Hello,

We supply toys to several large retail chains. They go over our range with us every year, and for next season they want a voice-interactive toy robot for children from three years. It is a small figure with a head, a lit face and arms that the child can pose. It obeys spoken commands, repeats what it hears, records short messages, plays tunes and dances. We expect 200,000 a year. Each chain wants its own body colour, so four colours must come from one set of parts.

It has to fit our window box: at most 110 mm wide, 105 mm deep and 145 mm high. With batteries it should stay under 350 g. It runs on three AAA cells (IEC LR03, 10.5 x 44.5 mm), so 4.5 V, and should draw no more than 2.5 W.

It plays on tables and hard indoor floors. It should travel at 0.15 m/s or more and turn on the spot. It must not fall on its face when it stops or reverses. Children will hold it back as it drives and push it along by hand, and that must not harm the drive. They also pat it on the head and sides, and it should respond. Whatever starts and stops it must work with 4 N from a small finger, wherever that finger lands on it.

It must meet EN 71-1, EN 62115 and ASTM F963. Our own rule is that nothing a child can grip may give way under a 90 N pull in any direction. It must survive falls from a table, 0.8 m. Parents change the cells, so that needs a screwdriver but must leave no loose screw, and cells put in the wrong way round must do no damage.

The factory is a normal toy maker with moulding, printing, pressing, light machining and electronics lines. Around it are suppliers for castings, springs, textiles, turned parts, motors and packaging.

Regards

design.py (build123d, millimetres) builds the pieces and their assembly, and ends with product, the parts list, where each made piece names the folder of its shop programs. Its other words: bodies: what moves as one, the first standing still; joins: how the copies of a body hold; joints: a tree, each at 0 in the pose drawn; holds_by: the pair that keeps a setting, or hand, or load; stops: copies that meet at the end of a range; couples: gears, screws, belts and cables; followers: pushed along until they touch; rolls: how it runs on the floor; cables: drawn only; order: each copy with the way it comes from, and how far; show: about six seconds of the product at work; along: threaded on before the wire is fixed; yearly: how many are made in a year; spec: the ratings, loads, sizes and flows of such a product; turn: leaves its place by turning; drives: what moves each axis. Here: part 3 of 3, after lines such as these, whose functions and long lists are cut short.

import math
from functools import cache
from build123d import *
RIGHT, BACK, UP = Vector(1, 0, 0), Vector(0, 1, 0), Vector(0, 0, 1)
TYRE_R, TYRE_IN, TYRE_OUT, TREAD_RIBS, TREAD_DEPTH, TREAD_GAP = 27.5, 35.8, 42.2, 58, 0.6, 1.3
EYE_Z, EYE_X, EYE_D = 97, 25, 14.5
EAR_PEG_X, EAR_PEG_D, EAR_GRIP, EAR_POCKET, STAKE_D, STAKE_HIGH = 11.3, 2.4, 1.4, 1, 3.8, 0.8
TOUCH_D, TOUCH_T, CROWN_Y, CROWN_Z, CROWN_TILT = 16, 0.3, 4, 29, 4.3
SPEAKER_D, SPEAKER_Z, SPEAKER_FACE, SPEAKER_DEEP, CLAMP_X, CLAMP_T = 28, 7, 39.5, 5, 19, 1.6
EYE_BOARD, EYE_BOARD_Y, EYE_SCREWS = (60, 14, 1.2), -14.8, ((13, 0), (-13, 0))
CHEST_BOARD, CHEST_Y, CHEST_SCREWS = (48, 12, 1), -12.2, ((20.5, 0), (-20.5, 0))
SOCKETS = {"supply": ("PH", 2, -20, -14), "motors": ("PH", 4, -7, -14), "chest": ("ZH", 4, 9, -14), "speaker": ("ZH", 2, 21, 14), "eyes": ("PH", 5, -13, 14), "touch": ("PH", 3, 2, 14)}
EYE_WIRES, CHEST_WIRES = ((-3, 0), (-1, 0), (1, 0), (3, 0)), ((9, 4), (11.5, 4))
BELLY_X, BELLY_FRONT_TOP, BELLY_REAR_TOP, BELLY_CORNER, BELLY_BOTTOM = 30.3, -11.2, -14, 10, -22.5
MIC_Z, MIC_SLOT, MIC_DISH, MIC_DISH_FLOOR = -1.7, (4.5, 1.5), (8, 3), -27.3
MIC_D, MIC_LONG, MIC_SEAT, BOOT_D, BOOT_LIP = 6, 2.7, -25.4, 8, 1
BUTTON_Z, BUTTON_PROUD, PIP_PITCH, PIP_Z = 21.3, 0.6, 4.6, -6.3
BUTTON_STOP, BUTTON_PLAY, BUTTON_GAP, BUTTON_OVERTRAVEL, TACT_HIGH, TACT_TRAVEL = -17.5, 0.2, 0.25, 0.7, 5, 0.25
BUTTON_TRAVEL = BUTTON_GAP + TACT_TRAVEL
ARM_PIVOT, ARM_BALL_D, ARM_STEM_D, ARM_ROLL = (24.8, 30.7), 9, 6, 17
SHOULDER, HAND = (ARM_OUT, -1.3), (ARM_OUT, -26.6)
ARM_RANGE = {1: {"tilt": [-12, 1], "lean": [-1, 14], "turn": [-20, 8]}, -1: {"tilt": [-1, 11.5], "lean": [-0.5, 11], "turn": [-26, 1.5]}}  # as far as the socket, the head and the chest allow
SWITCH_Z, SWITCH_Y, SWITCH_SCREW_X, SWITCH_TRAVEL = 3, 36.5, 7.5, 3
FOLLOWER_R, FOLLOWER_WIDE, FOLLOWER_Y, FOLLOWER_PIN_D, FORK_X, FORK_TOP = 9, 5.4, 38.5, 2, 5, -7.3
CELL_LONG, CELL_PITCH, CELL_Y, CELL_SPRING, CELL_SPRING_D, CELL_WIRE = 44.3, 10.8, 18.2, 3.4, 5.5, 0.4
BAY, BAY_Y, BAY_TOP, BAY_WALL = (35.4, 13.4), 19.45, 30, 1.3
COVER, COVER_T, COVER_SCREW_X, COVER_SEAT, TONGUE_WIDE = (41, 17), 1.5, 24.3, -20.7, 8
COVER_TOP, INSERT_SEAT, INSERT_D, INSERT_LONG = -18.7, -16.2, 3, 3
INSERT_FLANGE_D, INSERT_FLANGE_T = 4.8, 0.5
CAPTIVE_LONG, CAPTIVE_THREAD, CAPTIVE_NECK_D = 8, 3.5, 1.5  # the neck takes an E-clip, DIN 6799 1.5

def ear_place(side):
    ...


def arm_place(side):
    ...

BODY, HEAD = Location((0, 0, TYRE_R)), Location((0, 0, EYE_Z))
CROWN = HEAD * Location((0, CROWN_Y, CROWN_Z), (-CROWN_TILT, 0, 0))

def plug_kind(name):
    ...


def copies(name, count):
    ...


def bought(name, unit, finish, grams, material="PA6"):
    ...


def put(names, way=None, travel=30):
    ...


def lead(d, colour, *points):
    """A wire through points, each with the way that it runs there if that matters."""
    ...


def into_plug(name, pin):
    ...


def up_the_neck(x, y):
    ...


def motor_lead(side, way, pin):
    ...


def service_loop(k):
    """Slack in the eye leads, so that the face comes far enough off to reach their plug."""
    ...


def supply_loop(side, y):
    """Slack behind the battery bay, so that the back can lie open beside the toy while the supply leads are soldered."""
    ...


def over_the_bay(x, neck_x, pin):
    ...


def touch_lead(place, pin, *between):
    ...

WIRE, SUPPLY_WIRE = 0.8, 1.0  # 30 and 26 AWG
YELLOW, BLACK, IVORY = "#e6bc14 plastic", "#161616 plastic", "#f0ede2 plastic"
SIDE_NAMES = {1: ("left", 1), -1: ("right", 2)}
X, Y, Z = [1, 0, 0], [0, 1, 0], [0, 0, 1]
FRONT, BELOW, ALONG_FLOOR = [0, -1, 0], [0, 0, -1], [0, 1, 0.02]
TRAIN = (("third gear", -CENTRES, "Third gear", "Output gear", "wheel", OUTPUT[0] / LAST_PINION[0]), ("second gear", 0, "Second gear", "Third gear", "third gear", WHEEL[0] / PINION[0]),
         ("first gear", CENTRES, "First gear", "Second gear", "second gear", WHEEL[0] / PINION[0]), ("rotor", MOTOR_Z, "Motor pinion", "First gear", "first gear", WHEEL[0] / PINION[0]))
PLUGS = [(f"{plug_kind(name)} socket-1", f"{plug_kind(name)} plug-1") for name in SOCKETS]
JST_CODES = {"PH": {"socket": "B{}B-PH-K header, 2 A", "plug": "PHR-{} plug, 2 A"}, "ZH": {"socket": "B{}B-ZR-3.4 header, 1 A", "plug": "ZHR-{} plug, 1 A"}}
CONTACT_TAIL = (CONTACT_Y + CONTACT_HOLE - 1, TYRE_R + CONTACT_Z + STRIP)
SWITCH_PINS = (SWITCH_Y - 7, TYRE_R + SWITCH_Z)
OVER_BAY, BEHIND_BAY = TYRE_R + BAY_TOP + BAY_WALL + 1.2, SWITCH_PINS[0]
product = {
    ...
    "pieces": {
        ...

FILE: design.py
        **{k: v for name, (series, ways, *_) in SOCKETS.items() for part, code in JST_CODES[series].items()
           for k, v in bought(f"{plug_kind(name)} {part}", f"JST {code.format(ways)}", IVORY, 0.05 * ways).items()},
        "Cell": {"bought": "CELL AAA"},
        "Cover screw": {"bought": "captive pan head screw M2 x 8, neck 1.5, class 8.8", "finish": "zinc steel", "material": "steel", "grams": 0.27,
                        "threads": [{"male": True, "d": 2, "pitch": 0.4, "from": [0, 0, CAPTIVE_THREAD - CAPTIVE_LONG], "to": [0, 0, -CAPTIVE_LONG]}]},
        "Cover clip": {"bought": "DIN6799 1.5"},
        "Cover insert": {"bought": "flanged heat-set insert M2 x 3.5, flange 4.8", "finish": "brass", "material": "brass", "grams": 0.16,
                         "threads": [{"male": False, "d": 2, "pitch": 0.4, "from": [0, 0, 0], "to": [0, 0, -INSERT_LONG - INSERT_FLANGE_T]}]},
        **{f"{name} screw": {"bought": "TAPPING 2.2x9.5"} for name in ("Head", "Neck", "Yoke")},
        **{f"{name} screw": {"bought": "TAPPING 2.2x16"} for name in ("Body", "Case")},
        **{f"{name} screw": {"bought": "TAPPING 2x4.5"} for name in ("Switch", "Contact")},
        **{f"{name} screw": {"bought": "TAPPING 2.2x6.5"} for name in ("Chest", "Cap", "Baffle", "Eye", "Speaker", "Board", "Mount")},
    },
    "bodies": {
        "body": ["Belly plate-1"],
        **{f"{name} wheel": [f"{piece}-{n}" for piece in ("Half axle", "Clutch dog", "Clutch spring", "Output gear", "Wheel hub", "Tyre", "Wheel cap")] + copies("Cap screw", 6)[3 * n - 3:3 * n] for name, n in SIDE_NAMES.values()},
        **{f"{name} {body}": [f"{gear}-{n}"] + [f"Motor shaft-{n}"] * (body == "rotor") for name, n in SIDE_NAMES.values() for body, _, gear, *_ in TRAIN},
        **{f"{name} arm": [f"Arm stem-{n}", f"Arm-{n}"] for name, n in SIDE_NAMES.values()},
        "follower": ["Follower-1"], "button": ["Chest button-1"], "plunger": ["Tact plunger-1"], "knob": ["Switch knob-1"],
    },
    "joins": [
        *[[f"{a}-{n}", f"{b}-{n}", how] for n in (1, 2) for a, b, how in (
            ("Motor pinion", "Motor shaft", "press"), ("Motor capacitor", "Motor", "solder"), ("Clutch dog", "Half axle", "press"), ("Wheel hub", "Half axle", "press"),
            ("Tyre", "Wheel hub", "press"), ("Touch plate", "Ear", "glue"), ("Arm", "Arm stem", "glue"))],  # each arm is moulded over its stem, and bonds to it without glue
        *[[f"{a}-{n}", f"{b}-1", how] for n in (1, 2) for a, b, how in (
            ("Ear", "Head shell", "stake"), ("Eye diffuser", "Light baffle", "press"), ("Eye LED", "Eye board", "solder"), ("Cell link", "Cell carrier", "stake"),
            ("Cell terminal", "Cell carrier", "stake"), ("Shoulder pad", "Front shell", "press"))],
        ["Cell spring-1", "Cell link-2", "solder"], ["Cell spring-2", "Cell link-1", "solder"], ["Cell spring-3", "Cell terminal-2", "solder"],
        ["Touch plate-3", "Head shell-1", "glue"], ["Speaker pad-1", "Speaker clamp-1", "glue"],
        ["Faceplate-1", "Light baffle-1", "weld"], ["Tact switch-1", "Chest board-1", "solder"],
        ["Mic boot-1", "Front shell-1", "press"], ["Microphone-1", "Mic boot-1", "press"], ["Follower pin-1", "Belly plate-1", "press"], ["Ejector spring-1", "Belly plate-1", "press"],
        ["Cover insert-1", "Belly plate-1", "press"],  # melted in, so that its knurls are bedded in the boss
        ["Hose clip-1", "Hose-1", "snap"], ["Hose clip-2", "Hose-1", "snap"], ["Cover clip-1", "Cover screw-1", "snap"],
        *[[socket, "Main board-1", "solder"] for socket, _ in PLUGS], *[[plug, socket, "press"] for socket, plug in PLUGS],
    ],
    "joints": [
        *[{"name": f"{name} {body}", "type": "hinge", "on": "body", "moves": f"{name} {body}", "at": [side * 10, 0, TYRE_R + z], "axis": X}
          for side, (name, _) in SIDE_NAMES.items() for body, z, *_ in (("wheel", 0), *TRAIN)],
        {"name": "follower", "type": "hinge", "on": "body", "moves": "follower", "at": [0, FOLLOWER_Y, FOLLOWER_R], "axis": X},
        {"name": "button", "type": "slide", "on": "body", "moves": "button", "at": [0, BUTTON_STOP, TYRE_R + BUTTON_Z], "axis": Y, "range": [0, BUTTON_TRAVEL]},
        {"name": "plunger", "type": "slide", "on": "body", "moves": "plunger", "at": [0, BUTTON_STOP, TYRE_R + BUTTON_Z], "axis": Y, "range": [0, TACT_TRAVEL]},
        {"name": "power", "type": "slide", "on": "body", "moves": "knob", "at": [0, SWITCH_Y, TYRE_R + SWITCH_Z], "axis": X, "range": [-SWITCH_TRAVEL, 0]},
        *[{"name": f"{name} shoulder", "type": "ball", "on": "body", "moves": f"{name} arm", "at": [side * ARM_PIVOT[0], 0, TYRE_R + ARM_PIVOT[1]], "axis": Z,
           "range": ARM_RANGE[side], "holds_by": [f"Shoulder pad-{n}", f"Arm stem-{n}"]} for side, (name, n) in SIDE_NAMES.items()],
    ],
    # The output gears turn with their wheels until the clutches slip, so they stand in the wheels' bodies
    "couples": [{"follows": f"{name} {body}", "drive": f"{name} {driver}", "ratio": -ratio, "between": [f"{gear}-{n}", f"{mate}-{n}"]} for name, n in SIDE_NAMES.values() for body, _, gear, mate, driver, ratio in TRAIN],
    "followers": [{"joint": "plunger", "between": ["Tact plunger-1", "Chest button-1"], "toward": -1}],
    "stops": [{"joint": "button", "at": 0, "between": ["Chest button-1", "Front shell-1"]}, {"joint": "button", "at": BUTTON_TRAVEL, "between": ["Chest button-1", "Tact plunger-1"]},  # the board then gives until the pegs land
              {"joint": "plunger", "at": TACT_TRAVEL, "between": ["Tact plunger-1", "Tact switch-1"]},
              *[{"joint": "power", "at": at, "between": ["Switch knob-1", "Slide switch-1"]} for at in (-SWITCH_TRAVEL, 0)]],
    # 0.35 mN m at the motor x 111.5 x 0.65 is 25 mN m at the wheel. With 10 N on its ramps the clutch slips at 50 to 60; on fresh cells the motor would stall at 67.
    "drives": [{"joint": f"{name} wheel", "by": [f"Motor-{n}", f"Motor shaft-{n}"], "rated": 0.025, "peak": 0.06, "speed": 450} for name, n in SIDE_NAMES.values()],
    "rolls": {"along": FRONT, "wheels": [["left wheel", "Tyre-1"], ["right wheel", "Tyre-2"], ["follower", "Follower-1"]]},
    # Rails: 4.5 V, 1.2 A at most, from three AAA cells through the bay contacts, the slide switch (the stop: it cuts everything), J1, Q12 (which blocks reversed cells) and the resettable fuse F1.
    #        3.3 V, 0.1 A, from regulator U1, for controller U2, flash U3, microphone and eyes.
    # Motors: 0.25 A running, 0.55 A stalled; each on a bridge of four FETs (Q4 to Q11, 4 A), by a pair from J2. No brakes or encoders: moves are timed.
    #         U2 reads the toy's total current across a shunt, and chops the bridges to hold it under 0.55 A.
    # Speaker: amplifier U4, by a pair from J4. Chest button and microphone: U2, by two pairs from J3.
    # Eyes: Q1 to Q3 sink red, green and blue, by four wires from J5, whose fifth way is empty. Touch plates: U2's capacitive inputs, by one wire each from J6.
    "cables": [
        lead(SUPPLY_WIRE, "red", ((CELL_PITCH, *CONTACT_TAIL), UP), *supply_loop(1, 32), ((9.5, 30, 34.5), -RIGHT), ((3, SWITCH_PINS[0], SWITCH_PINS[1] + 0.2), (-0.5, 0, -1))),
        lead(SUPPLY_WIRE, "red", ((0, SWITCH_PINS[0], SWITCH_PINS[1] + 0.2), UP), *over_the_bay(7, 1, 1)),
        lead(SUPPLY_WIRE, "black", ((-CELL_PITCH, *CONTACT_TAIL), UP), *supply_loop(-1, 32), ((-10, 30.5, 34.5), RIGHT), ((-7, BEHIND_BAY, 38), UP), *over_the_bay(-7, -1, 2)),
        motor_lead(-1, 1, 1), motor_lead(-1, -1, 2), motor_lead(1, 1, 3), motor_lead(1, -1, 4),
        *[lead(WIRE, "white" if side < 0 else "grey", ((side, MIC_SEAT + BOOT_LIP + MIC_LONG, TYRE_R + MIC_Z), BACK), ((side, -10.8, 40), UP), ((side, -10.8, 52), UP), *up_the_neck(side - 1, -4), into_plug("chest", pin)) for pin, side in ((1, -1), (2, 1))],
        *[lead(WIRE, "blue", ((x, CHEST_Y, TYRE_R + BUTTON_Z + z), BACK), ((x - 1, -8.5, 56.5), (-0.4, 0.4, 1)), *up_the_neck(1.7 * k + 1.8, -4), into_plug("chest", k + 3)) for k, (x, z) in enumerate(CHEST_WIRES)],
        *[lead(WIRE, colour, ((x, EYE_BOARD_Y, EYE_Z + z), BACK), *service_loop(k), into_plug("eyes", k + 1)) for k, ((x, z), colour) in enumerate(zip(EYE_WIRES, ("white", "red", "green", "blue")))],
        *[lead(WIRE, "violet", ((2 * pin - 3, SPEAKER_FACE - 2.9, EYE_Z + SPEAKER_Z + 9.5), FRONT), ((12 + 2 * pin, 25, EYE_Z + 20), (0.5, -1, 0)), ((18 + 2 * pin, 15, EYE_Z + 20.5), FRONT), ((18 + 2 * pin, 11.5, EYE_Z + 17.2), BELOW), into_plug("speaker", pin)) for pin in (1, 2)],
        touch_lead(HEAD * ear_place(-1) * Pos(0, 0, EAR_POCKET - TOUCH_T), 1), touch_lead(CROWN, 2), touch_lead(HEAD * ear_place(1) * Pos(0, 0, EAR_POCKET - TOUCH_T), 3),
    ],

    "order": [
        *[step for side, (name, n) in SIDE_NAMES.items() for step in (
            {"group": f"{name} motor", "steps": [put([f"Motor-{n}", f"Motor shaft-{n}"]), put(f"Motor pinion-{n}", [-side, 0, 0], 8), put(f"Motor capacitor-{n}", [side, 0, 0], 8)]},
            # Axle and dog are pressed while the bare hub lies on the anvil, so no press load goes into the gear case.
            {"group": f"{name} wheel", "steps": [
                put(f"Wheel hub-{n}"), *[put(f"{piece}-{n}", [-side, 0, 0], 20) for piece in ("Half axle", "Clutch spring", "Output gear", "Clutch dog")],
                put(f"Tyre-{n}", [side, 0, 0], 12), put(f"Wheel cap-{n}", [side, 0, 0], 12), put(copies("Cap screw", 6)[3 * n - 3:3 * n], [-side, 0, 0], 12)]},
            {"group": f"{name} low shaft", "steps": [put(f"Gear pin-{n + 1}"), put(f"Third gear-{n}", [side, 0, 0], 20)]},
            {"group": f"{name} ear", "steps": [put(f"Ear-{n}"), put(f"Touch plate-{n}", [-side, 0, 0], 8)]},
            # The stem lies in the mould, and the arm is moulded over it.
            {"group": f"{name} arm", "steps": [put(f"Arm stem-{n}"), put(f"Arm-{n}", list(((arm_place(side) * Pos(*SHOULDER)).position - arm_place(side).position).normalized()), 12)]})],
        {"group": "first shaft", "steps": [put("Gear pin-1"), put("First gear-1", X, 12), put("First gear-2", [-1, 0, 0], 12)]},
        {"group": "second shaft", "steps": [put("Centre pin-1"), put("Second gear-1", X, 12), put("Second gear-2", [-1, 0, 0], 12)]},
        # The rear case lies open in a nest and takes the shafts one by one; the gears of the last three roll into mesh as they go down.
        {"group": "gearbox", "steps": [
            put("Rear gear case-1"), *[put(f"@{group}", FRONT, 25) for group in ("left motor", "right motor", "second shaft", "left wheel", "right wheel", "first shaft", "left low shaft", "right low shaft")],
            put("Front gear case-1", FRONT, 40), put(copies("Case screw", 4), FRONT, 20)]},
        {"group": "chassis", "steps": [
            put("Belly plate-1"), put("Cover insert-1", Z, 50), put("Ejector spring-1", BELOW, 62), put("Follower-1", BELOW, 20), put("Follower pin-1", X, 35),
            put(copies("Bay contact", 2), Z, 50), put(copies("Contact screw", 2), Z, 55), put("@gearbox", Z, 65), put("Mount screw-1", FRONT, 20)]},
        {"group": "chest board", "steps": [put("Chest board-1"), put(["Tact switch-1", "Tact plunger-1"], FRONT, 8)]},
        {"group": "microphone", "steps": [put("Mic boot-1"), put("Microphone-1", Y, 8)]},
        {"group": "main board", "steps": [put("Main board-1"), put([socket for socket, _ in PLUGS], FRONT, 10)]},
        {"group": "clamp", "steps": [put("Speaker clamp-1"), put("Speaker pad-1", Y, 8)]},
        {"group": "head", "steps": [
            put("Head shell-1"), put("@left ear", list(Plane(ear_place(1)).z_dir), 12), put("@right ear", list(Plane(ear_place(-1)).z_dir), 12),
            {"put": ["Touch plate-3"], "path": [[0, 0, -5], [0, -50, 0]]}, put("Speaker-1", FRONT, 75), put("@clamp", FRONT, 70), put(copies("Speaker screw", 2), FRONT, 75)]},
        {"group": "back", "steps": [
            put("Rear shell-1"), put(["Slide switch-1", "Switch knob-1"], FRONT, 50), put(copies("Switch screw", 2), FRONT, 45),
            put("@head", ALONG_FLOOR, 50), put(copies("Yoke screw", 2), FRONT, 45),
            put("Hose-1", Y, 20), *[{"put": [clip], "path": [[9.5, 0, 0], [0, -30, 0], [-9.5, 0, 0], [0, -45, 0]]} for clip in copies("Hose clip", 2)],
            put("@main board", FRONT, 60), put(copies("Board screw", 2), FRONT, 65)]},
        {"group": "visor", "steps": [put("Light baffle-1"), put(copies("Eye diffuser", 2), FRONT, 8), put("Faceplate-1", FRONT, 10)]},
        {"group": "eyes", "steps": [put("Eye board-1"), put(copies("Eye LED", 2), FRONT, 10)]},
        {"group": "face", "steps": [put("Face rim-1"), put("@visor", FRONT, 25), put(copies("Baffle screw", 2), Y, 30), put("@eyes", Y, 30), put(copies("Eye screw", 2), Y, 25)]},
        {"group": "plus link", "steps": [put("Cell link-1"), put("Cell spring-2", BELOW, 8)]},
        {"group": "minus link", "steps": [put("Cell link-2"), put("Cell spring-1", Z, 8)]},
        {"group": "minus terminal", "steps": [put("Cell terminal-2"), put("Cell spring-3", Z, 8)]},
        {"group": "cells", "steps": [
            put("Cell carrier-1"), put("Cell terminal-1", Y, 15), put("@minus terminal", Y, 15), put("@plus link", FRONT, 15), put("@minus link", FRONT, 15), put(copies("Cell", 3), FRONT, 15)]},
        {"group": "cover", "steps": [put("Battery cover-1"), put("Cover screw-1", BELOW, 12), put("Cover clip-1", X, 8)]},
        # The front shell lies face down in a nest; arms, chassis and back are lowered onto it in turn.
        put("Front shell-1"), put("Chest button-1", Y, 35), put("@chest board", Y, 25), put(copies("Chest screw", 2), Y, 20), put("@microphone", Y, 30),
        put(copies("Shoulder pad", 2), Y, 10), *[{"put": [f"@{name} arm"], "path": [[side * 0.8, 4.8, 0], [side * 25, 0, 0]]} for side, (name, _) in SIDE_NAMES.items()],
        put("@chassis", Y, 60), put("@back", ALONG_FLOOR, 60), put(copies("Body screw", 2), Y, 55), put(copies("Neck screw", 2), FRONT, 40),
        put([plug for _, plug in PLUGS], FRONT, 12), put("@face", FRONT, 40), put(copies("Head screw", 4), Y, 60), put("@cells", BELOW, 60),
        {"put": ["@cover"], "turn": {"at": [-COVER[0] / 2, BAY_Y, TYRE_R + BELLY_BOTTOM], "axis": Y, "angle": 32}, "from": [0.85, 0, -0.53], "travel": 15},
    ],
    "show": [{"move": {"button": BUTTON_TRAVEL}, "seconds": 0.3}, {"move": {"button": 0}, "light": True, "seconds": 0.3},
             *[{"move": {"roll": at}, "light": True, "seconds": seconds} for at, seconds in ((220, 1.6), (170, 0.5), (220, 0.5), (170, 0.5), (220, 0.5), (0, 1.8))]],
    "spec": {"size": [100, 95, 130], "grams": 261, "volts": 4.5, "watts": 2.5},
}
